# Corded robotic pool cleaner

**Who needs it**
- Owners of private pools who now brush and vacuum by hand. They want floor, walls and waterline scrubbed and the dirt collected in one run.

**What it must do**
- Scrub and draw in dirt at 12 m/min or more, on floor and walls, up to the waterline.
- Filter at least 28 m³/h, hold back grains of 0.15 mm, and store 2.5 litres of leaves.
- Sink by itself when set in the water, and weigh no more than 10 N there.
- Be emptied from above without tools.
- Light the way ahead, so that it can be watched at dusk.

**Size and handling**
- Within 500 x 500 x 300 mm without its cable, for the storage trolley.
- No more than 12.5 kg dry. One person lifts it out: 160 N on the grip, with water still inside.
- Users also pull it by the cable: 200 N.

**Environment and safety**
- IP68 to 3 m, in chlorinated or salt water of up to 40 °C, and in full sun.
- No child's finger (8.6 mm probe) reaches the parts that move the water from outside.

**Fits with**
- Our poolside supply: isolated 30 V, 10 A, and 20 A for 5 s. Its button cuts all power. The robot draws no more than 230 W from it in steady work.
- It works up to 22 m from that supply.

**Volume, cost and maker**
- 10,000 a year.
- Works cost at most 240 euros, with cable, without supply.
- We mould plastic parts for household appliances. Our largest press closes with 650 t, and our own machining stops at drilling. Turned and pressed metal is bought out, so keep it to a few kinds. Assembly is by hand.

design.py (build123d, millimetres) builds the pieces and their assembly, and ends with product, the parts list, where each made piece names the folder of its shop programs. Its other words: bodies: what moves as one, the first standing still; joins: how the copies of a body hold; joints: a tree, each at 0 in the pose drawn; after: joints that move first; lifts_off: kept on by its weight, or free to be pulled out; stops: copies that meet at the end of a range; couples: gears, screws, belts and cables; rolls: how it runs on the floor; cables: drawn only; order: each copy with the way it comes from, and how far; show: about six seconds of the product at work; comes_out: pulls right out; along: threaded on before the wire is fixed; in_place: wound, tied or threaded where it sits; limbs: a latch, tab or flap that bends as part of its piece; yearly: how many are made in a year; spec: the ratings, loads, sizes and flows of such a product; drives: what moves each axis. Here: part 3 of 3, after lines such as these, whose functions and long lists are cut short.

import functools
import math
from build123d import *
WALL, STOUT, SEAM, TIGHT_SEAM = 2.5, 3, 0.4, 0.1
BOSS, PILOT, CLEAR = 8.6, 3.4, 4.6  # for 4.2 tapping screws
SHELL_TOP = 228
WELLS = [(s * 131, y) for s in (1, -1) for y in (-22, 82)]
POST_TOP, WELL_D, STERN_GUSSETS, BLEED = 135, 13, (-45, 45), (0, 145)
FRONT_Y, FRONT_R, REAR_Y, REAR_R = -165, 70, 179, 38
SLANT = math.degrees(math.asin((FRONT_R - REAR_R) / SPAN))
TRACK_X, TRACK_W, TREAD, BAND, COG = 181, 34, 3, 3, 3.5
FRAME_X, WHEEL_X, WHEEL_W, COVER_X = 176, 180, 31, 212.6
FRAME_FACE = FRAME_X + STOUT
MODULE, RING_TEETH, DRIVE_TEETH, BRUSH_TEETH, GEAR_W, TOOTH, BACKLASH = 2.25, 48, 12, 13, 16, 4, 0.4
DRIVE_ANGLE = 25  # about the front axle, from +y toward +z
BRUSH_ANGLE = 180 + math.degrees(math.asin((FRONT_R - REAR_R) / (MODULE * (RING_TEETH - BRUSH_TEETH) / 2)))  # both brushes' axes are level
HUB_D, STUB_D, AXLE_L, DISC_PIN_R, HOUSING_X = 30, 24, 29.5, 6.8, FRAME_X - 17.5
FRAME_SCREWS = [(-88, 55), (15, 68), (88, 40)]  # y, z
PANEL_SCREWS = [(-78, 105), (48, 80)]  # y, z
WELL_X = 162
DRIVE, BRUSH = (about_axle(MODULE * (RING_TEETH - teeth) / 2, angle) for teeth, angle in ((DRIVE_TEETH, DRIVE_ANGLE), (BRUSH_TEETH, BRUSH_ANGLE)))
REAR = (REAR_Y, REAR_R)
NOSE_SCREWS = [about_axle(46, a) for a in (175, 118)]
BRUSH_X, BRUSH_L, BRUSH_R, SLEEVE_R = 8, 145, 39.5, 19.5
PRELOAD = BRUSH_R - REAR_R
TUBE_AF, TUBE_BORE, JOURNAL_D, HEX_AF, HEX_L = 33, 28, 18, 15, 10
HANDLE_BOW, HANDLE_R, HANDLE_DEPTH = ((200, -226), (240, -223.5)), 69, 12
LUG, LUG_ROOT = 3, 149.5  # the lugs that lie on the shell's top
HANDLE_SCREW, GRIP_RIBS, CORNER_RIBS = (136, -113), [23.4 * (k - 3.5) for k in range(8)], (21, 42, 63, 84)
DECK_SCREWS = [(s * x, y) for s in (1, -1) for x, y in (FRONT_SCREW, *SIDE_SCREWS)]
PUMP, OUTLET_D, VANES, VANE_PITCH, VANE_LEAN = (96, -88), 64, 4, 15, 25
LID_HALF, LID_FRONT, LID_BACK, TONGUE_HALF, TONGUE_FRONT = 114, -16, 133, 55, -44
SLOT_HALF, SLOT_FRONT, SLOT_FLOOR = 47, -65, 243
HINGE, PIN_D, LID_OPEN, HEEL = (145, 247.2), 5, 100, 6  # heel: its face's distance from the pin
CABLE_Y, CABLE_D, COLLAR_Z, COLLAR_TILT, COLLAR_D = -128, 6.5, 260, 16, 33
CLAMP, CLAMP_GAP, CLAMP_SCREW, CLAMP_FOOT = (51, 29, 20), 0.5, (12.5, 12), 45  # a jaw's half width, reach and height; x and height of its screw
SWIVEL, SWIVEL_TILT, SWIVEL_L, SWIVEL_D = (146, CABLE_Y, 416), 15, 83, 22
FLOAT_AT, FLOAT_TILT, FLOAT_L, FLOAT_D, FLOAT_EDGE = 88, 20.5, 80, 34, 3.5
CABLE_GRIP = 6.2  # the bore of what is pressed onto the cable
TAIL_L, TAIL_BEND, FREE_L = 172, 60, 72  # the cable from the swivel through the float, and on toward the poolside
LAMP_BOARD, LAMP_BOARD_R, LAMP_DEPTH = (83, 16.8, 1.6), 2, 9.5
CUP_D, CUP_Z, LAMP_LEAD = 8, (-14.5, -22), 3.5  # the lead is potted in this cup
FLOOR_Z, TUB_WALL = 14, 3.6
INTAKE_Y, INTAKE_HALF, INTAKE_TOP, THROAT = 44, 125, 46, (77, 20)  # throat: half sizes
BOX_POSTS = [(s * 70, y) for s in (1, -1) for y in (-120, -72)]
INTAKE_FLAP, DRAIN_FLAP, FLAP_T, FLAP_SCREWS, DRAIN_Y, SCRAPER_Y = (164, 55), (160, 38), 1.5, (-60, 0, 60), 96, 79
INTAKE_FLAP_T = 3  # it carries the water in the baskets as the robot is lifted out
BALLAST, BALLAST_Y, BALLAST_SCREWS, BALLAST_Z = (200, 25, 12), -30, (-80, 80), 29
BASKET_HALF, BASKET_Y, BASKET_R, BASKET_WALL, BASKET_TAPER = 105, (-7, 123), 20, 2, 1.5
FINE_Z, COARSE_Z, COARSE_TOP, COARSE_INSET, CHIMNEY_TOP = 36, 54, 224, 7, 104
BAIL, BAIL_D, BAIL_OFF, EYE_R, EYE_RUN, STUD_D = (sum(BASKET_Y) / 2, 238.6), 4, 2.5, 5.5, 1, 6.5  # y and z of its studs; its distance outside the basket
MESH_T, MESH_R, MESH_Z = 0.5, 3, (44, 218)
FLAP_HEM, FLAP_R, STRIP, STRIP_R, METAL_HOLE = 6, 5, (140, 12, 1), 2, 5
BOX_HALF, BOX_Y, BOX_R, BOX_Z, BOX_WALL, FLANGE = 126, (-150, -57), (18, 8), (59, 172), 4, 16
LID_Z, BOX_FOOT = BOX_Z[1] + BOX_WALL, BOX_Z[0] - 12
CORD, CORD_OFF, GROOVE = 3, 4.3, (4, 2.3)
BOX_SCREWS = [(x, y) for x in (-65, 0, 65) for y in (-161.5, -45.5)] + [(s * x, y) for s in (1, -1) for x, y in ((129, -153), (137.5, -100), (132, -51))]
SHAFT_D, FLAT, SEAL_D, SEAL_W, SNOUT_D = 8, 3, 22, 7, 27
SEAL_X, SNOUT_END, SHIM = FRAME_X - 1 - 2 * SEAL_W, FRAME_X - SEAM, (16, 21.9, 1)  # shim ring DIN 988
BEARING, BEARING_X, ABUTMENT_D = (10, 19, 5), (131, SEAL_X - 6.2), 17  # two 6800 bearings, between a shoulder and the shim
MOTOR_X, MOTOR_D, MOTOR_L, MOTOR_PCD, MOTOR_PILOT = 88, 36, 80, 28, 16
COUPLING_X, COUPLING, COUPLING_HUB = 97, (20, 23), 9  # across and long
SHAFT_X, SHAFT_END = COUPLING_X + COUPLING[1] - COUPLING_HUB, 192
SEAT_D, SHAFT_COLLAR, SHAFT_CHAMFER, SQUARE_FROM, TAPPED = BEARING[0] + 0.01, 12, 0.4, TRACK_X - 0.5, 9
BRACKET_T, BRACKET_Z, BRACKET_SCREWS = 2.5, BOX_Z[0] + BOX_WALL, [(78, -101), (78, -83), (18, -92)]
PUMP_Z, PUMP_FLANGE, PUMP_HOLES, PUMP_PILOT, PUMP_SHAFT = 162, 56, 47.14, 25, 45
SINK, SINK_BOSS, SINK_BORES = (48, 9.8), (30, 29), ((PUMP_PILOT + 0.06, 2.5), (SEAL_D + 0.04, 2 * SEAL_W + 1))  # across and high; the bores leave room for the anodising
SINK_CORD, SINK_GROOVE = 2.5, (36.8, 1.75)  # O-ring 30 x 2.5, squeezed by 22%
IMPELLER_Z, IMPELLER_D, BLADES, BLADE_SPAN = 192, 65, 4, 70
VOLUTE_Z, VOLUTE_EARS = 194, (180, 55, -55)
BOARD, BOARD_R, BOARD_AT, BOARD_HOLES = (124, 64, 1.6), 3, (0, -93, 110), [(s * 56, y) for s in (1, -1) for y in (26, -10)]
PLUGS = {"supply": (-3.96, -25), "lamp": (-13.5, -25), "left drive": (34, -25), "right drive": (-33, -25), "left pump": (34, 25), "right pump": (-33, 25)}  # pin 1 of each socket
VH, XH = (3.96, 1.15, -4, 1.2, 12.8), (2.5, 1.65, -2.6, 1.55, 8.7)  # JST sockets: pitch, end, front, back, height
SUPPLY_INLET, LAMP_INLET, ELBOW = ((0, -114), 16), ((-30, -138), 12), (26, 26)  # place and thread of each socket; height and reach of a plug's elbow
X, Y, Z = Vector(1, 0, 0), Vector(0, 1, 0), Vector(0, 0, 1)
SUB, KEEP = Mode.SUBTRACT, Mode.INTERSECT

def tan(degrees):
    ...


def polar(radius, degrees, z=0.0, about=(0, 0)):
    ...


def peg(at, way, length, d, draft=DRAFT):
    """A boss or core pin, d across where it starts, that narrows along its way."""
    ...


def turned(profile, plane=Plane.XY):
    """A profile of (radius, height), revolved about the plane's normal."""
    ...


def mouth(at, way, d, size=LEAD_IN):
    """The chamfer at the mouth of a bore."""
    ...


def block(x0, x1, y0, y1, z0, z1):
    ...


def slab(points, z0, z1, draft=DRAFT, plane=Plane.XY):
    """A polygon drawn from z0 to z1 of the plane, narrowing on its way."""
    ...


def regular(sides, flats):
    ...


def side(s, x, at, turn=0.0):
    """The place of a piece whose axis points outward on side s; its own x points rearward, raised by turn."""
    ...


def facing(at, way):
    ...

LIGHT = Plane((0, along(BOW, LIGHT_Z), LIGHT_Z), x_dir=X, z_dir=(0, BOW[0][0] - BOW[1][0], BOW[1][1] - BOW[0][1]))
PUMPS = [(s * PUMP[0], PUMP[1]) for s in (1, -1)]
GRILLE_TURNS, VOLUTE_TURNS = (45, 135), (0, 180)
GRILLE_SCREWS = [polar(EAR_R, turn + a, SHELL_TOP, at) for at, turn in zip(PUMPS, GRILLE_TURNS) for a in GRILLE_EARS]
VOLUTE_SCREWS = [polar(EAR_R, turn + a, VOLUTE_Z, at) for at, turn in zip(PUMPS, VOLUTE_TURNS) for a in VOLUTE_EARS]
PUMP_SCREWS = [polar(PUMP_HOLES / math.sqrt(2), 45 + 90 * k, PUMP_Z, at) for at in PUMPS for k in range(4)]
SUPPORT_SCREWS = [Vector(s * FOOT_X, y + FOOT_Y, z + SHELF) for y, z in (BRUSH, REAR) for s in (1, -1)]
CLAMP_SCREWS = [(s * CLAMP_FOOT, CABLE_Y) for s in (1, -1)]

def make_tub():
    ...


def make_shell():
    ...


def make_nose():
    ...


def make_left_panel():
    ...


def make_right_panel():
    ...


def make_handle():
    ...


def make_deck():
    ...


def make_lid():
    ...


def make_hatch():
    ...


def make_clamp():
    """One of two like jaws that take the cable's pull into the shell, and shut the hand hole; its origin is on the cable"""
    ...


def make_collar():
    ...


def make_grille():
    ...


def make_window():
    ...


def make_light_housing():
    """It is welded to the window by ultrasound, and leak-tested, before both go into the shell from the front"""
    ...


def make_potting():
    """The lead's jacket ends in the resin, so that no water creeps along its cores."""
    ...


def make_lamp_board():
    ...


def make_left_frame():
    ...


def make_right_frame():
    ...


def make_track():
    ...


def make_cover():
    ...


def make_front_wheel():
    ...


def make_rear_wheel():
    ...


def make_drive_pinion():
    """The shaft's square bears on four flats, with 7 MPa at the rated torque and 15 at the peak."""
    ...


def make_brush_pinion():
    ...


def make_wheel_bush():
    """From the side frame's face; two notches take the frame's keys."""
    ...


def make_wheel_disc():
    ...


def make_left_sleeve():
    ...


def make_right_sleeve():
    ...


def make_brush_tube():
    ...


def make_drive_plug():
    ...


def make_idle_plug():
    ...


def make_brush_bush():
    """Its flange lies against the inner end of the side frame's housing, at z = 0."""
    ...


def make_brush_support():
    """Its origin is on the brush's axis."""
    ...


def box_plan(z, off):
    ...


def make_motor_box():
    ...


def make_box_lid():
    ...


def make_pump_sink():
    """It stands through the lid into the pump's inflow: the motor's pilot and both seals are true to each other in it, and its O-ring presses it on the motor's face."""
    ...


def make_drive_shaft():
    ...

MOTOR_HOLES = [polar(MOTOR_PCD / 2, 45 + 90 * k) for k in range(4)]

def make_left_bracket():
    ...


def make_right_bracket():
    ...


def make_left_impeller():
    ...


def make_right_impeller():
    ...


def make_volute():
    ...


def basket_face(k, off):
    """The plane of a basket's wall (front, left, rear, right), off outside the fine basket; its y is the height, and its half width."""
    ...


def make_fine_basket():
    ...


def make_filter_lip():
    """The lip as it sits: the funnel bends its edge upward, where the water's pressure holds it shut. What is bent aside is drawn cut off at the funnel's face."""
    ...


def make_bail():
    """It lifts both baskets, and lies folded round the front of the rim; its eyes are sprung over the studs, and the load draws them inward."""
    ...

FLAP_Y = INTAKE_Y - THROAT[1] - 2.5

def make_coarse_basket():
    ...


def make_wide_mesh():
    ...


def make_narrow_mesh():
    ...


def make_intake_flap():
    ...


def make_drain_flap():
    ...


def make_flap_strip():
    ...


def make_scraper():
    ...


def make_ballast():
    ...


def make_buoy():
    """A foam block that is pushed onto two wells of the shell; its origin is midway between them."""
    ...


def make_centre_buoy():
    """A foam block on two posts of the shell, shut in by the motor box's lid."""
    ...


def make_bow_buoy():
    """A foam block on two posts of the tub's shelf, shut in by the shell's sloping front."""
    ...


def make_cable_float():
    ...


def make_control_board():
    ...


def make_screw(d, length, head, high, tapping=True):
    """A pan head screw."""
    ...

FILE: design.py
def make_ring(inner, outer, width):
    with BuildPart() as part:
        with BuildSketch():
            Circle(outer / 2)
            if inner:
                Circle(inner / 2, mode=SUB)
        extrude(amount=width)
    return part.part


def make_o_ring(inner, cord):
    with BuildPart() as seal:
        Torus((inner + cord) / 2, cord / 2)
    return seal.part


def make_lip_seal():
    """Its rubber case is 0.2 over the bore of 22."""
    r = SEAL_D / 2 + 0.1
    with BuildPart() as seal:
        with BuildSketch(Plane.XZ):
            Polygon((r - 0.4, 0), (r, 0.8), (r, SEAL_W), (9.3, SEAL_W), (9.3, 1.8), (6, 1.8), (5.6, 6), (SHAFT_D / 2, 5.5), (SHAFT_D / 2, 4.5), (4.6, 0), align=None)
        revolve(axis=Axis.Z)
    return seal.part


def make_box_seal():
    with BuildPart() as seal:
        path = box_plan(0, CORD_OFF)
        with BuildSketch(Plane(path @ 0, z_dir=path % 0)):
            Circle(CORD / 2)
        sweep(path=path)
    return seal.part


def make_gearmotor():
    with BuildPart() as case:
        r = MOTOR_D / 2
        add(turned([(0, -MOTOR_L), (r - 1, -MOTOR_L), (r - 0.3, 1 - MOTOR_L), (r - 0.3, -34), (r, -34), (r, 0), (MOTOR_PILOT / 2, 0), (MOTOR_PILOT / 2, 2), (4.05, 2), (4.05, -14), (0, -14)]))
        add([peg(p, -Z, 7, 3, 0) for p in MOTOR_HOLES], mode=SUB)
    return case.part


def make_gearmotor_shaft():
    with BuildPart() as shaft:
        add(peg((0, 0, -14), Z, 32, SHAFT_D - 0.02, 0))
        add(block(FLAT, 5, -5, 5, 6, 18), mode=SUB)
    return shaft.part


SET_SCREWS_AT = (COUPLING_HUB / 2, COUPLING[1] - COUPLING_HUB / 2)


def make_coupling():
    """Two hubs and the disc that slides between them, drawn as one; it takes up 1 mm of offset between gearmotor and shaft."""
    d, length = COUPLING
    with BuildPart() as coupling:
        add(turned([(SHAFT_D / 2, 0), (d / 2, 0), *((d / 2 - dip, z) for z, dips in ((COUPLING_HUB, (0, 0.5)), (length - COUPLING_HUB, (0.5, 0))) for dip in dips), (d / 2, length), (SHAFT_D / 2, length)]))
        add([mouth((0, 0, 0), Z, SHAFT_D, 0.3), mouth((0, 0, length), -Z, SHAFT_D, 0.3), *(peg((0, 0, z), X, d, 4, 0) for z in SET_SCREWS_AT)], mode=SUB)
    return coupling.part


def make_pump_motor():
    with BuildPart() as case:
        with BuildSketch():
            RectangleRounded(PUMP_FLANGE, PUMP_FLANGE, 5.5)
            with GridLocations(PUMP_HOLES, PUMP_HOLES, 2, 2):
                Circle(CLEAR / 2, mode=SUB)
        extrude(amount=-5)
        add(turned([(0, -55), (24.5, -55), (26, -53.5), (26, -1), (PUMP_PILOT / 2, -1), (PUMP_PILOT / 2, 2), (0, 2)]))
        add(peg((0, 0, -45), Z, 50, SHAFT_D + 0.1, 0), mode=SUB)
    return case.part


def make_pump_shaft():
    with BuildPart() as shaft:
        add(peg((0, 0, -45), Z, 45 + PUMP_SHAFT, SHAFT_D, 0))
        add([block(FLAT, 5, -5, 5, IMPELLER_Z - PUMP_Z - 0.5, PUMP_SHAFT), peg((0, 0, PUMP_SHAFT), -Z, 10, 4, 0)], mode=SUB)
    return shaft.part


def make_inlet(d):
    """A panel socket; its flange, with its own gasket, lies on z = 0."""
    with BuildPart() as inlet:
        add(turned([(0, -9), (d / 2, -9), (d / 2, 0), (d / 2 + 3.2, 0), (d / 2 + 3.2, 2.5), (d / 2, 2.5), (d / 2, 10.5), (0, 10.5)]))
        add(block(-d, d, d / 2 - 1, d, -9, 0), mode=SUB)
    return inlet.part


def make_elbow_plug(d, cable):
    """As it sits on its socket: a ribbed coupling nut, and a body whose tail is moulded on the cable, toward -y."""
    (high, reach), r, tail = ELBOW, d / 2 + 2.3, cable + 5.5
    with BuildPart() as plug:
        add(turned([(d / 2, 3.5), (r, 3.5), (r, 17), (d / 2, 18), (d / 2, high + tail / 2 - 0.5), (d / 2 - 1.5, high + tail / 2 + 1), (0, high + tail / 2 + 1), (0, 10.5), (d / 2, 10.5)]))
        add(peg((0, 0, high), -Y, reach, tail, 3))
        with Locations((0, 0, 10.5)), PolarLocations(r, 8):
            Box(1.2, 2.4, 12)
        add(peg((0, -reach, high), Y, 10, cable, 0), mode=SUB)
    return plug.part


def make_locknut(d, flats):
    with BuildPart() as nut:
        add(slab(regular(6, flats), 0, 4, 0))
        Cylinder(d / 2, 10, mode=SUB)
    return nut.part


def make_plug(pins, pitch, end, front, back, height):
    """Its origin is pin 1 on the board's underside; the pins stand off centre, which keys it."""
    last = (pins - 1) * pitch
    with BuildPart() as plug:
        add([block(-end, last + end, front, back, BOARD[2] + 0.8, height), block(-end - 0.8, last + end + 0.8, front - 0.8, back + 0.8, height, height + 3)])
        add([peg((k * pitch, 0, 0), Z, height - 1, 0.9, 0) for k in range(pins)], mode=SUB)
    return plug.part


def make_swivel_barrel():
    r = SWIVEL_D / 2
    with BuildPart() as body:
        add(turned([(CABLE_D / 2, 0), (r - 4, 0), (r, 5), (r, 19), (r - 1.2, 20), (r - 1.2, 55), (r - 0.3, 56), (r - 0.3, 62), (r - 2, 64), (6.05, 64), (6.05, 30), (CABLE_D / 2, 30)]))
        with Locations((0, 0, 37.5)), PolarLocations(r - 1, 10):
            Box(2, 2.6, 32)
    return body.part


def make_swivel_spindle():
    with BuildPart() as spindle:
        add(turned([(CABLE_GRIP / 2, 30), (6, 30), (6, 64.3), (8, 64.3), (8, 68), (7, 69), (6.8, 78), (7.3, 79), (6.5, SWIVEL_L), (CABLE_GRIP / 2, SWIVEL_L)]))
    return spindle.part


def make_swivel_tail():
    """The cable whose jacket is squeezed in the spindle, in its place."""
    start = Vector(SWIVEL) + SWIVEL_WAY * 30
    with BuildPart() as tail:
        with BuildLine():
            FilletPolyline(start, TAIL_KNEE, TAIL_KNEE + FLOAT_WAY * TAIL_L, radius=TAIL_BEND)
        with BuildSketch(Plane(start, z_dir=SWIVEL_WAY)):
            Circle(CABLE_D / 2)
        sweep()
    return tail.part


# ---- Places
SIDES = (1, -1)
AXLE, LIFT = (FRONT_Y, FRONT_R), Z * PRELOAD


def meshed(teeth, angle):
    """The turn of a pinion that stands at this angle in the ring gear."""
    return (angle - RING_TEETH / teeth * (SLANT + angle)) % (360 / teeth)


DRIVE_TURN = meshed(DRIVE_TEETH, DRIVE_ANGLE) + 60
ROLLERS = [(s, at, turn) for at, turn in ((BRUSH, meshed(BRUSH_TEETH, BRUSH_ANGLE)), (REAR, -SLANT)) for s in SIDES]
SWIVEL_WAY, FLOAT_WAY = (Vector(1, 0, tan(a)).normalized() for a in (SWIVEL_TILT, FLOAT_TILT))
TAIL_KNEE = Vector(SWIVEL) + SWIVEL_WAY * (SWIVEL_L + 4)
FLAP_SEATS = [((0, FLAP_Y, CHIMNEY_TOP), 1, INTAKE_FLAP_T), ((0, DRAIN_Y, FLOOR_Z), -1, FLAP_T), ((0, SCRAPER_Y, FLOOR_Z), -1, FLAP_T)]


INLETS = [Location((*SUPPLY_INLET[0], LID_Z)), Location((*LAMP_INLET[0], LID_Z))]
ELBOWS = [INLETS[0], INLETS[1] * Rotation(0, 0, -90)]
JAWS = [Location((0, CABLE_Y, SHELL_TOP), turn) for turn in (0, 180)]


def socket(name):
    return Location(Vector(BOARD_AT) + Vector(*PLUGS[name]), 180 * ("pump" in name))


def mesh_place(k):
    return Location(basket_face(k, -BASKET_WALL)[0]) * Location((0, sum(MESH_Z) / 2, -MESH_T))


if __name__ == "__main__":
    long_screw, short_screw, small_screw = make_screw(4.2, 16, 8, 3.5), make_screw(4.2, 13, 8, 3.5), make_screw(2.9, 9.5, 5.5, 2.4)
    ballast_screw = make_screw(4.2, 22, 8, 3.5)
    m4_screw, m3_screw, set_screw = make_screw(4, 10, 8, 3.1, False), make_screw(3, 8, 5.6, 2.4, False), make_ring(0, 4, -5)
    track, cover, front_wheel, rear_wheel, wheel_bush, wheel_disc = make_track(), make_cover(), make_front_wheel(), make_rear_wheel(), make_wheel_bush(), make_wheel_disc()
    left_sleeve, right_sleeve, tube, drive_plug, idle_plug = make_left_sleeve(), make_right_sleeve(), make_brush_tube(), make_drive_plug(), make_idle_plug()
    brush_bush, support, pin, drive_pinion, brush_pinion = make_brush_bush(), make_brush_support(), make_ring(0, 6, 40), make_drive_pinion(), make_brush_pinion()
    gearmotor, gearmotor_shaft, drive_shaft, seal = make_gearmotor(), make_gearmotor_shaft(), make_drive_shaft(), make_lip_seal()
    inner_ring, outer_ring, shim = make_ring(BEARING[0], 12.9, BEARING[2]), make_ring(13.4, *BEARING[1:]), make_ring(*SHIM)
    coupling, sink, sink_ring, jaw = make_coupling(), make_pump_sink(), make_o_ring(SINK_BOSS[0], SINK_CORD), make_clamp()
    pump_motor, pump_shaft, volute, grille, buoy = make_pump_motor(), make_pump_shaft(), make_volute(), make_grille(), make_buoy()
    wide_mesh, narrow_mesh, strip = make_wide_mesh(), make_narrow_mesh(), make_flap_strip()
    drive_lead_plug, pump_lead_plug = make_plug(5, *XH), make_plug(5, *VH)
    here = Location(LIFT)
    assembly = Compound(children=[
        here * make_tub(),  # Chassis tub-1
        here * make_shell(),  # Shell-1
        here * make_nose(),  # Nose-1
        here * make_left_panel(),  # Left panel-1
        here * make_right_panel(),  # Right panel-1
        here * make_handle(),  # Handle-1
        here * make_deck(),  # Deck-1
        here * make_hatch(),  # Cable hatch-1
        here * make_lid(),  # Filter lid-1
        here * Location((0, CABLE_Y, COLLAR_Z)) * make_collar(),  # Cable collar-1
        *[here * place * jaw for place in JAWS],  # Cable clamp
        here * Location((0, CABLE_Y, SHELL_TOP)) * make_ring(0, CABLE_D, CLAMP[2]),  # Supply cable-1
        *[here * Location((*at, SHELL_TOP), turn) * grille for at, turn in zip(PUMPS, GRILLE_TURNS)],  # Outlet grille
        here * Location(LIGHT) * make_window(),  # Light window-1
        here * Location(LIGHT) * make_light_housing(),  # Light housing-1
        here * Location(LIGHT) * make_potting(),  # Lamp potting-1
        here * Location(LIGHT.offset(-LAMP_DEPTH - LAMP_BOARD[2])) * make_lamp_board(),  # Lamp board-1
        *[here * Location((s * WELLS[0][0], (WELLS[0][1] + WELLS[1][1]) / 2, 0)) * buoy for s in SIDES],  # Buoyancy block
        here * make_centre_buoy(),  # Centre buoyancy block-1
        here * make_bow_buoy(),  # Bow buoyancy block-1
        here * Location((0, BALLAST_Y, BALLAST_Z)) * make_ballast(),  # Ballast bar-1
        here * make_left_frame(),  # Left side frame-1
        here * make_right_frame(),  # Right side frame-1
        *[here * side(s, TRACK_X, AXLE, -SLANT) * track for s in SIDES],  # Track
        *[here * side(s, COVER_X, AXLE, -SLANT) * cover for s in SIDES],  # Track cover
        *[here * side(s, WHEEL_X, AXLE, -SLANT) * front_wheel for s in SIDES],  # Front wheel
        *[here * side(s, WHEEL_X, REAR, -SLANT) * rear_wheel for s in SIDES],  # Rear wheel
        *[here * side(s, FRAME_FACE, AXLE, -SLANT) * wheel_bush for s in SIDES],  # Wheel bush
        *[here * side(s, WHEEL_X + AXLE_L, AXLE, -SLANT) * wheel_disc for s in SIDES],  # Wheel disc
        *[here * side(s, TRACK_X, DRIVE, DRIVE_TURN) * drive_pinion for s in SIDES],  # Drive pinion
        *[here * side(s, TRACK_X, at, turn) * brush_pinion for s, at, turn in ROLLERS[:2]],  # Brush pinion
        *[here * side(s, BRUSH_X, at, turn) * left_sleeve for s, at, turn in ROLLERS[::2]],  # Left brush sleeve
        *[here * side(s, BRUSH_X, at, turn) * right_sleeve for s, at, turn in ROLLERS[1::2]],  # Right brush sleeve
        *[here * side(s, BRUSH_X, at, turn) * tube for s, at, turn in ROLLERS],  # Brush tube
        *[here * side(s, BRUSH_X + BRUSH_L, at, turn) * drive_plug for s, at, turn in ROLLERS],  # Drive plug
        *[here * side(-s, -BRUSH_X, at, turn) * idle_plug for s, at, turn in ROLLERS],  # Idle plug
        *[here * side(s, HOUSING_X, at) * brush_bush for s, at, turn in ROLLERS],  # Brush bush
        *[here * Location((0, *at)) * support for at in (BRUSH, REAR)],  # Brush support
        *[here * side(1, -20, at) * pin for at in (BRUSH, REAR)],  # Brush pin
        here * make_motor_box(),  # Motor box-1
        here * make_box_lid(),  # Motor box lid-1
        here * Location((0, 0, BOX_Z[1] - GROOVE[1] / 2)) * make_box_seal(),  # Box O-ring-1
        *[here * side(s, MOTOR_X, DRIVE) * gearmotor for s in SIDES],  # Drive gearmotor
        *[here * side(s, MOTOR_X, DRIVE, DRIVE_TURN) * gearmotor_shaft for s in SIDES],  # Gearmotor output
        here * make_left_bracket(),  # Left motor bracket-1
        here * make_right_bracket(),  # Right motor bracket-1
        *[here * side(s, SHAFT_X, DRIVE, DRIVE_TURN) * drive_shaft for s in SIDES],  # Drive shaft
        *[here * side(s, COUPLING_X, DRIVE, DRIVE_TURN) * coupling for s in SIDES],  # Shaft coupling
        *[here * side(s, COUPLING_X + at, DRIVE, DRIVE_TURN) * facing((FLAT + 5, 0, 0), X) * set_screw for at in SET_SCREWS_AT for s in SIDES],  # Set screw
        *[here * side(s, x, DRIVE) * inner_ring for x in BEARING_X for s in SIDES],  # Bearing inner ring
        *[here * side(s, x, DRIVE) * outer_ring for x in BEARING_X for s in SIDES],  # Bearing outer ring
        *[here * side(s, SEAL_X - SHIM[2], DRIVE) * shim for s in SIDES],  # Shim ring
        *[here * side(s, SEAL_X + k * SEAL_W, DRIVE) * seal for k in (0, 1) for s in SIDES],  # Drive shaft seal
        *[here * Location((*at, PUMP_Z)) * sink for at in PUMPS],  # Pump heat sink
        *[here * Location((*at, (PUMP_Z + SINK[1] + BOX_Z[1] + SINK_GROOVE[1]) / 2)) * sink_ring for at in PUMPS],  # Sink O-ring
        *[here * Location((*at, LID_Z + k * SEAL_W)) * seal for k in (0, 1) for at in PUMPS],  # Pump shaft seal
        *[here * Location((*at, PUMP_Z)) * pump_motor for at in PUMPS],  # Pump motor
        *[here * Location((*at, PUMP_Z)) * pump_shaft for at in PUMPS],  # Pump rotor
        here * Location((*PUMPS[0], IMPELLER_Z)) * make_left_impeller(),  # Left impeller-1
        here * Location((*PUMPS[1], IMPELLER_Z)) * make_right_impeller(),  # Right impeller-1
        *[here * Location((*at, VOLUTE_Z), turn) * volute for at, turn in zip(PUMPS, VOLUTE_TURNS)],  # Volute
        here * Location(BOARD_AT) * make_control_board(),  # Control board-1
        here * socket("supply") * make_plug(6, *VH),  # Supply plug-1
        here * socket("lamp") * make_plug(2, *XH),  # Lamp plug-1
        *[here * socket(f"{hand} drive") * drive_lead_plug for hand in ("left", "right")],  # Drive lead plug
        *[here * socket(f"{hand} pump") * pump_lead_plug for hand in ("left", "right")],  # Pump lead plug
        here * INLETS[0] * make_inlet(SUPPLY_INLET[1]),  # Supply socket-1
        here * Location((*SUPPLY_INLET[0], BOX_Z[1] - 4)) * make_locknut(SUPPLY_INLET[1], 20),  # Supply socket nut-1
        here * ELBOWS[0] * make_elbow_plug(SUPPLY_INLET[1], CABLE_D),  # Cable plug-1
        here * INLETS[1] * make_inlet(LAMP_INLET[1]),  # Lamp socket-1
        here * Location((*LAMP_INLET[0], BOX_Z[1] - 4)) * make_locknut(LAMP_INLET[1], 15),  # Lamp socket nut-1
        here * ELBOWS[1] * make_elbow_plug(LAMP_INLET[1], LAMP_LEAD),  # Lamp lead plug-1
        here * make_fine_basket(),  # Fine filter basket-1
        here * make_coarse_basket(),  # Coarse filter basket-1
        here * make_filter_lip(),  # Filter lip-1
        here * make_bail(),  # Basket bail-1
        *[here * mesh_place(k) * wide_mesh for k in (0, 2)],  # Wide filter mesh
        *[here * mesh_place(k) * narrow_mesh for k in (1, 3)],  # Narrow filter mesh
        here * Location(FLAP_SEATS[0][0]) * make_intake_flap(),  # Intake flap-1
        here * Location(FLAP_SEATS[1][0], (0, 180, 0)) * make_drain_flap(),  # Drain flap-1
        here * Location(FLAP_SEATS[2][0]) * make_scraper(),  # Scraper-1
        *[here * Location(Vector(at) + Z * s * t, (0, 90 - 90 * s, 0)) * strip for at, s, t in FLAP_SEATS],  # Clamp strip
        here * facing(SWIVEL, SWIVEL_WAY) * make_swivel_barrel(),  # Swivel barrel-1
        here * facing(SWIVEL, SWIVEL_WAY) * make_swivel_spindle(),  # Swivel spindle-1
        here * make_swivel_tail(),  # Swivel cable tail-1
        here * facing(TAIL_KNEE + FLOAT_WAY * FLOAT_AT, FLOAT_WAY) * make_cable_float(),  # Cable float-1
        *[here * facing(Vector(at) + X * x + Z * s * (t + STRIP[2]), Z * s) * short_screw for at, s, t in FLAP_SEATS for x in FLAP_SCREWS],  # Strip screw
        *[here * Location((x, BALLAST_Y, BALLAST_Z + BALLAST[2])) * ballast_screw for x in BALLAST_SCREWS],  # Ballast screw
        *[here * facing(p - Z * STOUT, -Z) * short_screw for p in SUPPORT_SCREWS],  # Support screw

        *[here * facing((x, y, BOX_FOOT - WALL), -Z) * short_screw for x, y in BOX_POSTS],  # Motor unit screw
        *[here * Location((x, y, LID_Z)) * long_screw for x, y in BOX_SCREWS],  # Box lid screw
        *[here * Location((s * x, y, BRACKET_Z + BRACKET_T)) * short_screw for s in SIDES for x, y in BRACKET_SCREWS],  # Bracket screw
        *[here * side(s, MOTOR_X + BRACKET_T, DRIVE) * Location(p) * m3_screw for s in SIDES for p in MOTOR_HOLES],  # Gearmotor screw
        *[here * facing(p - Z * 5, -Z) * long_screw for p in PUMP_SCREWS],  # Pump screw
        *[here * Location(p + Z * STOUT) * short_screw for p in VOLUTE_SCREWS],  # Volute screw
        *[here * Location((*at, PUMP_Z + PUMP_SHAFT + STOUT)) * m4_screw for at in PUMPS],  # Impeller screw
        *[here * Location(BOARD_AT) * Location((x, y, BOARD[2])) * small_screw for x, y in BOARD_HOLES],  # Board screw
        *[here * Location((x, y, POST_TOP + WALL)) * long_screw for x, y in WELLS],  # Shell screw
        *[here * Location(p + Z * 2) * small_screw for p in GRILLE_SCREWS],  # Grille screw
        *[here * place * facing((CLAMP_SCREW[0], -CLAMP_GAP / 2 - STOUT, CLAMP_SCREW[1]), -Y) * short_screw for place in JAWS],  # Jaw screw
        *[here * Location((x, y, SHELL_TOP + STOUT + 0.3)) * long_screw for x, y in CLAMP_SCREWS],  # Clamp screw
        *[here * Location((s * HANDLE_SCREW[0], HANDLE_SCREW[1], SHELL_TOP + LUG)) * long_screw for s in SIDES],  # Handle screw
        *[here * Location((x, y, SHELL_TOP + LUG + WALL)) * long_screw for x, y in DECK_SCREWS],  # Deck screw
        *[here * side(s, WELL_X + WALL, at) * long_screw for s in SIDES for at in FRAME_SCREWS],  # Frame screw
        *[here * side(s, FRAME_FACE, at) * long_screw for s in SIDES for at in NOSE_SCREWS + PANEL_SCREWS],  # Trim screw
        *[here * side(s, SHAFT_END + STOUT, DRIVE) * m4_screw for s in SIDES],  # Pinion screw
        *[here * side(s, TRACK_X + HEX_L + STOUT, at) * long_screw for s, at, turn in ROLLERS],  # Brush screw
        *[here * side(s, WHEEL_X + AXLE_L + STOUT, AXLE) * long_screw for s in SIDES],  # Wheel screw
    ])


# ---- The product
AQUA, GREY, DARK, WHITE = "#2fb2d2 plastic", "#8e8e92 plastic", "#4c4d50 plastic", "white plastic"
ACETAL, FILLED = "acetal (POM)", "PP-GF30"
NAMES = {1: "left", -1: "right"}
DRIVER = "with Hall encoder and built-in driver for 18 to 36 V (speed loop, current limit, thermal cut-out)"
GEARMOTOR, PUMP_MOTOR = f"brushless gear motor 36 mm 24 V 20 W, 27:1, 148 rpm, {DRIVER}", f"brushless pump motor 57 mm 24 V 60 W 2800 rpm, {DRIVER}"
# Beyond the length that is drawn, the cable has an outer sheath of foamed PE, in which it floats
SWIVEL_UNIT = "cable swivel IP68 with slip ring, 3 x 20 A, on 25 m of floating cable, 6.5 across in a foamed sheath of 11"


def made(folder, material, finish, **more):
    return {"folder": folder, "material": material, "finish": finish, **more}


def thread(d, pitch, a, b, male=False):
    return {"male": male, "d": d, "pitch": pitch, "from": list(a), "to": list(b)}


def copies(name, *numbers):
    return [f"{name}-{n}" for n in (range(1, numbers[0] + 1) if len(numbers) == 1 else range(numbers[0], numbers[1] + 1))]


def put(what, way=None, travel=30):
    return {"put": [what] if isinstance(what, str) else what, **({"from": list(way), "travel": travel} if way else {})}


def lifted(at):
    return list(Vector(at) + LIFT)


def hinge(name, at, axis, on="frame", **more):
    return {"name": name, "type": "hinge", "on": on, "moves": name, "at": lifted(at), "axis": list(axis), **more}


def lead(d, finish, *points):
    """Each point is a place, a way and, unless it is the frame, a body."""
    return {"d": d, "finish": finish, "through": [[(*body, "frame")[0], lifted(at), list(Vector(way).normalized())] for at, way, *body in points]}


def roller(n, s):
    return [f"{NAMES[s].title()} brush sleeve-{(n + 1) // 2}", f"Brush tube-{n}", f"Drive plug-{n}", f"Idle plug-{n}"]


def roller_steps(n, s):
    sleeve_, tube_, drive, idle = roller(n, s)
    return {"group": f"brush {n}", "steps": [put(tube_), put(sleeve_, X * s, 160), put(drive, X * s), put(idle, X * -s)]}


def drive_steps(n, s):
    out, up = X * s, polar(1, DRIVE_TURN).X * Y + polar(1, DRIVE_TURN).Y * Z
    bearings = [put([f"Bearing inner ring-{k}", f"Bearing outer ring-{k}"], way, 45) for k, way in ((n, -out), (n + 2, out))]
    return [{"group": f"drive {n}", "steps": [put([f"Drive gearmotor-{n}", f"Gearmotor output-{n}"]), put(f"{NAMES[s].title()} motor bracket-1", out), put(copies("Gearmotor screw", 4 * n - 3, 4 * n), out),
                                              put(f"Shaft coupling-{n}", out), put(f"Set screw-{n}", up, 20)]},
            put(f"@drive {n}", Z, 130), put(copies("Bracket screw", 3 * n - 2, 3 * n), Z, 120),
            {"group": f"shaft {n}", "steps": [put(f"Drive shaft-{n}"), *bearings]}, put(f"@shaft {n}", out, 75), put(f"Set screw-{n + 2}", up, 20),
            put(f"Shim ring-{n}", out, 40), put(f"Drive shaft seal-{n}", out, 40), put(f"Drive shaft seal-{n + 2}", out, 40)]


def pump_steps(n):
    return [{"group": f"pump {n}", "steps": [put(f"Pump heat sink-{n}"), put(f"Pump shaft seal-{n}", Z), put(f"Pump shaft seal-{n + 2}", Z), put(f"Sink O-ring-{n}", Z), put([f"Pump motor-{n}", f"Pump rotor-{n}"], -Z, 60)]},
            put(f"@pump {n}", -Z, 60), put(copies("Pump screw", 4 * n - 3, 4 * n), -Z, 60)]


def side_steps(n, s):
    """The rollers go into the frame while it lies flat, and hang in its bushes as it is put on. A jig holds the wheels apart in their track."""
    out, frame = X * s, f"{NAMES[s].title()} side frame-1"
    return [roller_steps(n, s), roller_steps(n + 2, s),
            {"group": f"frame {n}", "steps": [put(frame), put([f"Brush bush-{n}", f"Brush bush-{n + 2}"], -out), put(f"@brush {n}", -out, 60), put(f"@brush {n + 2}", -out, 60),
                                              put(f"Brush pinion-{n}", out), put(f"Brush screw-{n}", out)]}, put(f"@frame {n}", out, 230),
            put(copies("Frame screw", 3 * n - 2, 3 * n), out), put(copies("Trim screw", 4 * n - 3, 4 * n), out),
            put([f"Drive pinion-{n}", f"Wheel bush-{n}"], out, 40), put(f"Pinion screw-{n}", out),
            {"group": f"track {n}", "steps": [put(f"Track-{n}"), put([f"Front wheel-{n}", f"Rear wheel-{n}"], out, 45)]}, put(f"@track {n}", out, 50),
            put(f"Wheel disc-{n}", out), put([f"Wheel screw-{n}", f"Brush screw-{n + 2}"], out), put(f"Track cover-{n}", out, 55)]


def plug_top(name, pins, kind):
    return (socket(name) * Location(((pins - 1) * kind[0] / 2, 0, kind[4] + 3))).position, Z


def in_elbow(place, way):
    """Where a cable ends in its plug, running out of it (1) or into it (-1)."""
    plane = Plane(place)
    return plane.from_local_coords((0, 10 - ELBOW[1], ELBOW[0])), plane.y_dir * -way


def in_barrel(run):
    return Vector(SWIVEL) + SWIVEL_WAY * run, SWIVEL_WAY, "swivel barrel"


BOTH = list(zip((1, 2), SIDES))
CABLE = "#9a9a9e rubber"

product = {
    "name": "Corded robotic pool cleaner",
    "yearly": 10000,
    "pieces": {
        "Chassis tub": made("chassis_tub", "ABS", "#6c6c70 plastic"),
        "Shell": made("shell", "ASA", GREY),
        "Nose": made("nose", "ASA", AQUA),
        "Left panel": made("left_panel", "ASA", AQUA),
        "Right panel": made("right_panel", "ASA", AQUA),
        "Handle": made("handle", "PC-ABS", AQUA),
        "Deck": made("deck", "ASA", "#707074 plastic"),
        "Cable hatch": made("cable_hatch", "ASA", "#707074 plastic"),
        "Filter lid": made("filter_lid", "ASA", "#707074 plastic"),
        "Cable collar": made("cable_collar", "rubber EPDM", CABLE),
        "Cable clamp": made("cable_clamp", FILLED, "black plastic"),
        "Outlet grille": made("outlet_grille", "ASA", DARK),
        "Light window": made("light_window", "PC", "clear"),
        "Light housing": made("light_housing", "PC", WHITE),
        "Lamp board": made("lamp_board", "FR4", WHITE),
        "Buoyancy block": made("buoyancy_block", "foam", "white foam"),
        "Centre buoyancy block": made("centre_buoyancy_block", "foam", "white foam"),
        "Bow buoyancy block": made("bow_buoyancy_block", "foam", "white foam"),
        "Ballast bar": made("ballast_bar", "stainless steel 316", "stainless steel"),
        "Left side frame": made("left_side_frame", FILLED, "#2c2c2e plastic"),
        "Right side frame": made("right_side_frame", FILLED, "#2c2c2e plastic"),
        "Track": made("track", "TPU", "#bdbdc4 rubber"),
        "Track cover": made("track_cover", "ASA", DARK),
        "Front wheel": made("front_wheel", FILLED, "#2c2c2e plastic"),
        "Rear wheel": made("rear_wheel", FILLED, "#2c2c2e plastic"),
        "Wheel bush": made("wheel_bush", ACETAL, WHITE),
        "Wheel disc": made("wheel_disc", ACETAL, DARK),
        "Drive pinion": made("drive_pinion", ACETAL, WHITE),
        "Brush pinion": made("brush_pinion", ACETAL, WHITE),
        "Left brush sleeve": made("left_brush_sleeve", "TPE", "#a2a2ae rubber"),
        "Right brush sleeve": made("right_brush_sleeve", "TPE", "#a2a2ae rubber"),
        "Brush tube": made("brush_tube", "PVC", GREY),
        "Drive plug": made("drive_plug", FILLED, "#2c2c2e plastic"),
        "Idle plug": made("idle_plug", ACETAL, "#2c2c2e plastic"),
        "Brush bush": made("brush_bush", ACETAL, WHITE),
        "Brush support": made("brush_support", ACETAL, "#2c2c2e plastic"),
        "Motor box": made("motor_box", FILLED, "black plastic"),
        "Motor box lid": made("motor_box_lid", FILLED, "black plastic"),
        "Left motor bracket": made("left_motor_bracket", "aluminium 5052-H32", "aluminium"),
        "Right motor bracket": made("right_motor_bracket", "aluminium 5052-H32", "aluminium"),
        "Drive shaft": made("drive_shaft", "stainless steel 316", "stainless steel", threads=[thread(4, 0.7, Z * (SHAFT_END - SHAFT_X), Z * (SHAFT_END - SHAFT_X - TAPPED))]),
        "Pump heat sink": made("pump_heat_sink", "aluminium 6061-T6", "dark grey anodised aluminium"),
        "Left impeller": made("left_impeller", FILLED, "black plastic"),
        "Right impeller": made("right_impeller", FILLED, "black plastic"),
        "Volute": made("volute", "ABS", "black plastic"),
        "Control board": made("control_board", "FR4", "green plastic"),
        "Fine filter basket": made("fine_filter_basket", "PP", WHITE),
        "Coarse filter basket": made("coarse_filter_basket", "PP", DARK),
        "Filter lip": made("filter_lip", "TPE", "#a2a2ae rubber"),
        "Basket bail": made("basket_bail", "stainless steel 316", "stainless steel", flexible=True),
        # The mesh is polyester gauze of 100 micrometres, drawn as a plain sheet
        "Wide filter mesh": made("wide_filter_mesh", "fabric", "white fabric"),
        "Narrow filter mesh": made("narrow_filter_mesh", "fabric", "white fabric"),
        "Intake flap": made("intake_flap", "silicone", "white rubber"),
        "Drain flap": made("drain_flap", "silicone", "black rubber"),
        "Scraper": made("scraper", "TPE", "#a2a2ae rubber"),
        "Clamp strip": made("clamp_strip", "stainless steel 316", "stainless steel"),
        "Cable float": made("cable_float", "foam", "#626264 foam"),
        "Drive gearmotor": {"bought": GEARMOTOR, "finish": "steel", "material": "steel", "grams": 410, "threads": [thread(3, 0.5, p, p - Z * 7) for p in MOTOR_HOLES]},
        "Gearmotor output": {"bought": GEARMOTOR, "finish": "stainless steel", "material": "stainless steel 304", "grams": 12},
        "Pump motor": {"bought": PUMP_MOTOR, "finish": "black paint", "material": "steel", "grams": 640},
        "Pump rotor": {"bought": PUMP_MOTOR, "finish": "stainless steel", "material": "stainless steel 316", "grams": 34, "threads": [thread(4, 0.7, Z * PUMP_SHAFT, Z * (PUMP_SHAFT - 10))]},
        "Shaft coupling": {"bought": "Oldham coupling 20 x 23, bores 8, 3 N m", "finish": "aluminium", "material": "aluminium 6061-T6", "grams": 14,
                           "threads": [thread(4, 0.7, (COUPLING[0] / 2, 0, z), (SHAFT_D / 2, 0, z)) for z in SET_SCREWS_AT]},
        "Bearing inner ring": {"bought": "BEARING 6800"},
        "Bearing outer ring": {"bought": "BEARING 6800"},
        "Shim ring": {"bought": "shim ring DIN 988 16x22x1", "finish": "stainless steel", "material": "stainless steel 304", "grams": 1.4},
        # The room between each two seals is packed with waterproof grease, and they go over the shafts' flats on a fitting sleeve
        **{name: {"bought": "radial shaft seal 8x22x7 FKM, stainless 316 spring", "finish": "black rubber", "material": "rubber FKM", "grams": 4} for name in ("Drive shaft seal", "Pump shaft seal")},
        "Box O-ring": {"bought": "O-ring 217 x 3 EPDM", "finish": "black rubber", "material": "rubber EPDM", "grams": 6},
        "Sink O-ring": {"bought": "ORING 30x2.5", "finish": "black rubber", "material": "rubber EPDM"},
        **{name: piece for use, plug, (at, d), pins, grams in (("Supply", "Cable plug", SUPPLY_INLET, "3 pins 20 A", 9), ("Lamp", "Lamp lead plug", LAMP_INLET, "2 pins 4 A", 5)) for name, piece in {
            f"{use} socket": {"bought": f"IP68 panel socket M{d}, {pins}, with gasket", "finish": "black plastic", "material": "PA6", "grams": grams, "threads": [thread(d, 1, Z * a, Z * b, True) for a, b in ((0, -9), (10.5, 2.5))]},
            f"{use} socket nut": {"bought": f"locknut M{d}x1", "finish": GREY, "material": "PA6", "grams": 1, "threads": [thread(d, 1, (0, 0, 0), (0, 0, 4))]},
            plug: {"bought": f"IP68 elbow screw plug M{d}, {pins}, moulded on its cable", "finish": "black plastic", "material": "PA6", "grams": 1.6 * grams, "threads": [thread(d, 1, Z * 3.5, Z * 10.5)]}}.items()},
        # Of the supply cable, only the length in the clamp is drawn as a piece
        "Supply cable": {"bought": "supply cable 2 x 1.5 + 0.25 mm2, 6.5 across", "finish": CABLE, "material": "TPE", "grams": 1},
        "Lamp potting": {"bought": "polyurethane potting resin", "finish": "black plastic", "material": "resin", "grams": 0.4},
        **{f"{use} plug": {"bought": f"JST {size} plug", "finish": WHITE, "material": "PA6", "grams": 1} for use, size in (("Supply", "VHR-6N"), ("Lamp", "XHP-2"), ("Drive lead", "XHP-5"), ("Pump lead", "VHR-5N"))},
        "Swivel barrel": {"bought": SWIVEL_UNIT, "finish": "#626264 plastic", "material": ACETAL, "grams": 30},
        "Swivel spindle": {"bought": SWIVEL_UNIT, "finish": "#626264 plastic", "material": ACETAL, "grams": 12},
        "Swivel cable tail": {"bought": SWIVEL_UNIT, "finish": CABLE, "material": "TPE", "grams": 10},
        "Brush pin": {"bought": "ISO2338 6x40", "material": "stainless steel 316"},
        "Set screw": {"bought": "ISO4026 M4x5", "material": "stainless steel 316", "finish": "stainless steel"},
        "Gearmotor screw": {"bought": "ISO7045 M3x8"},
        **{f"{use} screw": {"bought": size, "material": "stainless steel 316", "finish": "stainless steel"} for size, uses in {
            "TAPPING 4.2x22": ("Ballast",),
            "TAPPING 4.2x16": ("Box lid", "Shell", "Handle", "Deck", "Frame", "Trim", "Brush", "Wheel", "Pump", "Clamp"),
            "TAPPING 4.2x13": ("Strip", "Support", "Motor unit", "Bracket", "Volute", "Jaw"),
            "TAPPING 2.9x9.5": ("Board", "Grille"),
            "ISO7045 M4x10": ("Impeller", "Pinion")}.items() for use in uses},
    },
    "bodies": {
        "frame": ["Chassis tub-1"],
        **{f"{NAMES[s]} pinion": [*(f"{p}-{n}" for p in ("Gearmotor output", "Shaft coupling", "Drive shaft", "Drive pinion", "Pinion screw")), *(f"{p}-{k}" for p in ("Set screw", "Bearing inner ring") for k in (n, n + 2))] for n, s in BOTH},
        **{f"{NAMES[s]} front wheel": [f"Front wheel-{n}"] for n, s in BOTH},
        **{f"{NAMES[s]} brush": [*roller(n, s), f"Brush pinion-{n}", f"Brush screw-{n}"] for n, s in BOTH},
        **{f"{NAMES[s]} rear wheel": [*roller(n + 2, s), f"Rear wheel-{n}", f"Brush screw-{n + 2}"] for n, s in BOTH},
        **{f"{NAMES[s]} impeller": [f"Pump rotor-{n}", f"{NAMES[s].title()} impeller-1", f"Impeller screw-{n}"] for n, s in BOTH},
        "lid": ["Filter lid-1"],
        "filter": ["Fine filter basket-1", "Filter lip-1", "Coarse filter basket-1", *copies("Wide filter mesh", 2), *copies("Narrow filter mesh", 2), "Intake flap-1", "Clamp strip-1", *copies("Strip screw", 3)],
        "bail": ["Basket bail-1"],
        "swivel barrel": ["Swivel barrel-1"],
        "swivel": ["Swivel spindle-1", "Swivel cable tail-1", "Cable float-1"],
    },
    "joins": [
        ["Light window-1", "Light housing-1", "weld"],
        ["Light housing-1", "Shell-1", "snap"],
        ["Lamp potting-1", "Light housing-1", "glue"],
        *[["Supply cable-1", c, "clamp"] for c in copies("Cable clamp", 2)],
        ["Coarse filter basket-1", "Fine filter basket-1", "rests"],
        # The lip's TPE bonds to the basket's PP as it is moulded on
        ["Filter lip-1", "Fine filter basket-1", "weld"],
        *[[c, "Swivel cable tail-1", "press"] for c in ("Swivel spindle-1", "Cable float-1")],
        *[[m, "Fine filter basket-1", "weld"] for m in copies("Wide filter mesh", 2) + copies("Narrow filter mesh", 2)],
        *[[c, "Shell-1", "press"] for c in (*copies("Buoyancy block", 2), "Centre buoyancy block-1")],
        ["Bow buoyancy block-1", "Chassis tub-1", "press"],
        # Medium threadlocker on the machine screws that turn or shake
        *[[f"{screw}-{n}", f"{shaft}-{n}", "glue"] for screw, shaft in (("Pinion screw", "Drive shaft"), ("Impeller screw", "Pump rotor")) for n in (1, 2)],
        *[[f"Set screw-{n + k}", f"Shaft coupling-{n}", "glue"] for n in (1, 2) for k in (0, 2)],
        *[[f"Gearmotor screw-{n + 1}", f"Drive gearmotor-{n // 4 + 1}", "glue"] for n in range(8)],
        *[[f"Brush pin-{n}", f"Brush support-{n}", "press"] for n in (1, 2)],
        *[[f"Track cover-{n}", f"{NAMES[s].title()} side frame-1", "snap"] for n, s in BOTH],
        *[[f"Brush bush-{n + k}", f"{NAMES[s].title()} side frame-1", "press"] for n, s in BOTH for k in (0, 2)],
        *[[c, "Motor box-1", "press"] for c in copies("Bearing outer ring", 4) + copies("Drive shaft seal", 4)],
        *[[f"Pump shaft seal-{n + k}", f"Pump heat sink-{n}", "press"] for n in (1, 2) for k in (0, 2)],
        *[[f"Bearing inner ring-{n + k}", f"Drive shaft-{n}", "press"] for n in (1, 2) for k in (0, 2)],
    ],
    "joints": [
        *[hinge(f"{NAMES[s]} {name}", (s * WHEEL_X, *at), X) for name, at in (("pinion", DRIVE), ("front wheel", AXLE), ("brush", BRUSH), ("rear wheel", REAR)) for s in SIDES],
        *[hinge(f"{NAMES[s]} impeller", (*at, IMPELLER_Z), Z) for s, at in zip(SIDES, PUMPS)],
        hinge("lid", (0, *HINGE), -X, range=[0, LID_OPEN], after={"latch": 5}, holds_by="hand"),
        {"name": "filter", "type": "slide", "on": "frame", "moves": "filter", "at": lifted((0, INTAKE_Y, SHELL_TOP)), "axis": list(Z), "range": [0, 235], "after": {"latch": 5, "lid": LID_OPEN}, "comes_out": True, "lifts_off": True},
        hinge("bail", (0, *BAIL), -X, "filter", slack=True),
        hinge("swivel barrel", SWIVEL, Y, range=[-20, 20], slack=True),
        hinge("swivel", Vector(SWIVEL) + SWIVEL_WAY * 50, SWIVEL_WAY, "swivel barrel"),
    ],
    "limbs": [
        {"name": "latch", "of": "Filter lid-1", "box": [[-15, TONGUE_FRONT - 5, SLOT_FLOOR - 7], [15, TONGUE_FRONT + 3, 262]], "at": lifted((0, TONGUE_FRONT + 1, 262)), "axis": list(X), "range": [0, 6]},
        *[{"name": f"{name.lower()} flap", "of": f"{name} flap-1", "box": [[-size[0], STRIP[1] / 2 + t / 3, -1], [*size, t + 1.5]], "at": lifted(Vector(at) + (0, STRIP[1] / 2 + t / 3, s * t / 2)), "axis": list(X * s), "range": [0, lift]}
          for (name, size, lift), (at, s, t) in zip((("Intake", INTAKE_FLAP, 60), ("Drain", DRAIN_FLAP, 20)), FLAP_SEATS)],
    ],
    "stops": [{"joint": "lid", "at": 0, "between": ["Filter lid-1", "Fine filter basket-1"]}, {"joint": "lid", "at": LID_OPEN, "between": ["Filter lid-1", "Shell-1"]}],
    "couples": [
        *[{"follows": f"{NAMES[s]} pinion", "drive": f"{NAMES[s]} front wheel", "ratio": RING_TEETH / DRIVE_TEETH, "between": [f"Drive pinion-{n}", f"Front wheel-{n}"]} for n, s in BOTH],
        *[{"follows": f"{NAMES[s]} brush", "drive": f"{NAMES[s]} front wheel", "ratio": RING_TEETH / BRUSH_TEETH, "between": [f"Brush pinion-{n}", f"Front wheel-{n}"]} for n, s in BOTH],
        *[{"follows": f"{NAMES[s]} rear wheel", "drive": f"{NAMES[s]} front wheel", "between": [f"Rear wheel-{n}", f"Front wheel-{n}"], "belt": f"Track-{n}"} for n, s in BOTH],
    ],
    "rolls": {"along": [0, -1, 0], "wheels": [[f"{NAMES[s]} front wheel", f"Front wheel-{n}"] for n, s in BOTH]},
    # 148 rpm / 4 on the track's pitch circle of 131 gives 15 m/min; each impeller lifts 16 m3/h against 0.06 bar with 0.19 N m, its seals included
    "drives": [
        *[{"joint": f"{NAMES[s]} front wheel", "by": [f"Drive gearmotor-{n}", f"Gearmotor output-{n}"], "rated": 2.8, "peak": 6, "speed": 222} for n, s in BOTH],
        *[{"joint": f"{NAMES[s]} impeller", "by": [f"Pump motor-{n}", f"Pump rotor-{n}"], "rated": 0.2, "peak": 0.4, "speed": 16800} for n, s in BOTH],
    ],
    # Rails: 30 V 10 A (20 A for 5 s) from the poolside box, whose button cuts it, through a 10 A fuse, which a short opens; 5 V 0.5 A and 3.3 V 0.1 A from the control board
    # Supply cable: 25 m, 0.58 ohm; 30 V, ground and signal, through float, swivel, collar and clamp to its screw plug, then from the socket to J1, on two pins a pole
    # At work it draws 7.6 A, and 25.6 V arrive; with all four motors at their peak 15.8 A and 20.8 V; at rest 30 V: the motors' drivers take 18 to 36 V
    # Lamp: 5 V 0.25 A, switched and limited to 0.35 A by U1 at J2, through its own socket and plug; the shell can be set aside on its lead
    # Drive motors: 0.85 A, 1.9 A peak, switched by Q1 and Q3 at J4 and J5; pumps: 2.9 A, 6 A peak, by Q5 and Q7 at J6 and J7
    # Each motor's lead also carries speed, direction and its Hall pulses; the motion sensor is on the board
    # The leads from the box's lid lie in loops, so that it lifts 110 mm to plug them in
    "cables": [
        lead(5, "black rubber", plug_top("supply", 6, VH), ((10, -100, 143), (0.3, 1, 0)), ((14, -84, 142), Y), ((-3, -66, 140), -X), ((-20, -83, 140), -Y), ((-17, -98, 143), (0.4, -1, 0.4)), ((*SUPPLY_INLET[0], LID_Z - 9), Z)),
        lead(CABLE_D, CABLE, in_elbow(ELBOWS[0], 1), ((0, -147, 202), -Y), ((21.5, -168.5, 202), X), ((43, -148.5, 204), Y), ((22, CABLE_Y, 206), -X), ((0, CABLE_Y, SHELL_TOP), Z)),
        lead(CABLE_D, CABLE, ((0, CABLE_Y, SHELL_TOP + CLAMP[2]), Z), ((0, CABLE_Y, 272), Z), ((33, CABLE_Y, 362), (0.64, 0, 0.77)), in_barrel(0), in_barrel(29)),
        lead(CABLE_D, CABLE, (TAIL_KNEE + FLOAT_WAY * TAIL_L, FLOAT_WAY, "swivel"), (TAIL_KNEE + FLOAT_WAY * (TAIL_L + FREE_L) + Z * 4, FLOAT_WAY + Z * 0.1)),
        lead(LAMP_LEAD, "black rubber", plug_top("lamp", 2, XH), ((2, -131, 142), (1, -0.6, 0)), ((18, -140, 127), -Z), ((4, -140, 112), -X), ((-16, -140, 112), -X), ((*LAMP_INLET[0], 127), Z), ((*LAMP_INLET[0], LID_Z - 9), Z)),
        lead(LAMP_LEAD, "black rubber", in_elbow(ELBOWS[1], 1), ((-58, -138, 202), -X), ((-76, -155, 200), -Y), ((-76, -174, 180), -Z), ((-75, -172, 159), (0.1, 0.2, -1)), ((-56, -164, 139), X), ((90, -160, 138), X),
             ((102, -160, 150), Z), ((90, -160, 162), -X), ((66, -160, 152), (-1, 0, -0.4)), ((13, -158.5, 146), -X), *[(LIGHT.offset(z).origin, LIGHT.z_dir) for z in (CUP_Z[1], -LAMP_DEPTH - LAMP_BOARD[2])]),
        *[lead(4, "black rubber", plug_top(f"{NAMES[s]} drive", 5, XH), ((s * x, -130, 137), (s * (51 - x), -11, 0)), ((s * 51, -142, 122), -Z), ((s * 51, -142, DRIVE[1] + 11), -Z)) for s, x in zip(SIDES, (45, 39.5))],
        *[lead(5, "black rubber", plug_top(f"{NAMES[s]} pump", 5, VH), ((s * 28, -90, 154), -Y), ((s * 21, -112, 157), -Y), ((s * 37, -128, 157), X * s), ((s * 53, -110, 155), Y), ((s * (PUMP[0] - 26), PUMP[1], 150), X * s)) for s in SIDES],
    ],
    "order": [
        {"group": "box lid", "steps": [
            put("Motor box lid-1"), put(["Supply socket-1", "Lamp socket-1"], Z), put(["Supply socket nut-1", "Lamp socket nut-1"], -Z), *pump_steps(1), *pump_steps(2)]},
        {"group": "motor unit", "steps": [
            put("Motor box-1"),
            *[step for n, s in BOTH for step in drive_steps(n, s)],
            put("Control board-1", Z, 80), put(copies("Board screw", 4), Z, 80), put(["Supply plug-1", "Lamp plug-1", *copies("Drive lead plug", 2), *copies("Pump lead plug", 2)], Z, 80), put("Box O-ring-1", Z), put("@box lid", Z, 90), put(copies("Box lid screw", 12), Z),
            put(["Left impeller-1", "Right impeller-1"], Z), put(copies("Impeller screw", 2), Z), put(copies("Volute", 2), Z), put(copies("Volute screw", 6), Z, 40)]},
        {"group": "lamp", "steps": [put("Light housing-1"), put("Lamp board-1", LIGHT.z_dir), put("Light window-1", LIGHT.z_dir), {"put": ["Lamp potting-1"], "in_place": "poured"}]},
        {"group": "shell", "steps": [
            put("Shell-1"), put("@lamp", LIGHT.z_dir),
            put([*copies("Buoyancy block", 2), "Centre buoyancy block-1"], -Z, 130), put(copies("Outlet grille", 2), Z), put(copies("Grille screw", 4), Z)]},
        {"group": "fine filter", "steps": [
            put("Fine filter basket-1"), put("Filter lip-1", -Z), *[{"put": [f"{('Wide', 'Narrow')[k % 2]} filter mesh-{k // 2 + 1}"], "path": [list(basket_face(k, 0)[0].z_dir * -3), [0, 0, 220]]} for k in range(4)],
            put("Basket bail-1", Z)]},
        {"group": "coarse filter", "steps": [put("Coarse filter basket-1"), put("Intake flap-1", Z, 160), put("Clamp strip-1", Z, 160), put(copies("Strip screw", 3), Z, 160)]},
        put("Chassis tub-1"), put(["Drain flap-1", "Scraper-1"], -Z), put(copies("Clamp strip", 2, 3), -Z), put(copies("Strip screw", 4, 9), -Z),
        put("Ballast bar-1", Z, 140), put(copies("Ballast screw", 2), Z, 140), put("Bow buoyancy block-1", Z, 80),
        *[step for n in (1, 2) for step in ({"group": f"support {n}", "steps": [put(f"Brush support-{n}"), put(f"Brush pin-{n}", X, 45)]}, put(f"@support {n}", -Z, 90))], put(copies("Support screw", 4), -Z, 20),
        put("@motor unit", Z, 130), put(copies("Motor unit screw", 4), -Z, 50), put("Lamp lead plug-1", Z), put("@shell", Z, 150), put(copies("Shell screw", 4), Z, 110),
        # The plug is screwed home through the hand hole, and the clamp is shut on the cable 130 mm from it; hatch and collar come threaded on the cable
        put("Cable plug-1", Z, 60), {"group": "clamp", "steps": [put("Cable clamp-1"), put("Supply cable-1", Y), put("Cable clamp-2", Y), put("Jaw screw-1", -Y), put("Jaw screw-2", Y)]},
        put("@clamp", Z), put(copies("Clamp screw", 2), Z), {"group": "hatch", "steps": [put("Cable hatch-1"), put("Cable collar-1", Z)]}, put("@hatch", Z),
        put("Handle-1", Z, 60), put(copies("Handle screw", 2), Z), put("@fine filter", Z, 235), put("@coarse filter", Z, 210), put("Filter lid-1", Z, 40), put("Deck-1", Z, 50),
        put("Nose-1", -Y, 80), put("Left panel-1", X, 40), put("Right panel-1", -X, 40),
        *[step for n, s in BOTH for step in side_steps(n, s)],
        put(copies("Deck screw", 8), Z, 40),
        # Swivel and float come on the cable, with its plug
        put(["Swivel barrel-1", "Swivel spindle-1", "Swivel cable tail-1"], SWIVEL_WAY), put("Cable float-1", FLOAT_WAY, FLOAT_L + 15),
    ],
    "show": [
        {"move": {"left impeller": -720, "right impeller": 720}, "seconds": 0.8},
        {"move": {"roll": 400, "left impeller": -3600, "right impeller": 3600, "swivel": 180}, "seconds": 3, "steady": True},
        {"move": {"latch": 5}, "seconds": 0.3},
        {"move": {"lid": LID_OPEN}, "seconds": 1},
        {"move": {"bail": 90}, "seconds": 0.4},
        {"move": {"filter": 150}, "seconds": 1},
    ],
    "spec": {"grams": 11000, "volts": 30, "watts": 230, "ip": 68, "depth_m": 3, "ambient": 40,
             "loads": [{"on": "Handle-1", "newtons": 160, "way": [0, -1, 0], "at": lifted((0, HANDLE_BOW[1][1] + HANDLE_DEPTH, 220))},
                       {"on": "Cable clamp-1", "newtons": 200, "way": [0, 0, 1], "at": lifted((0, CABLE_Y - CABLE_GRIP / 2, SHELL_TOP + CLAMP[2] / 2))}],
             "flows": [{"of": "water", "bar": 0.07, "in": lifted((0, INTAKE_Y, FLOOR_Z + 4)), "out": lifted((s * PUMP[0], PUMP[1], SHELL_TOP + 5)), "open": {"intake flap": 60}, "bore": 12} for s in SIDES]},
}
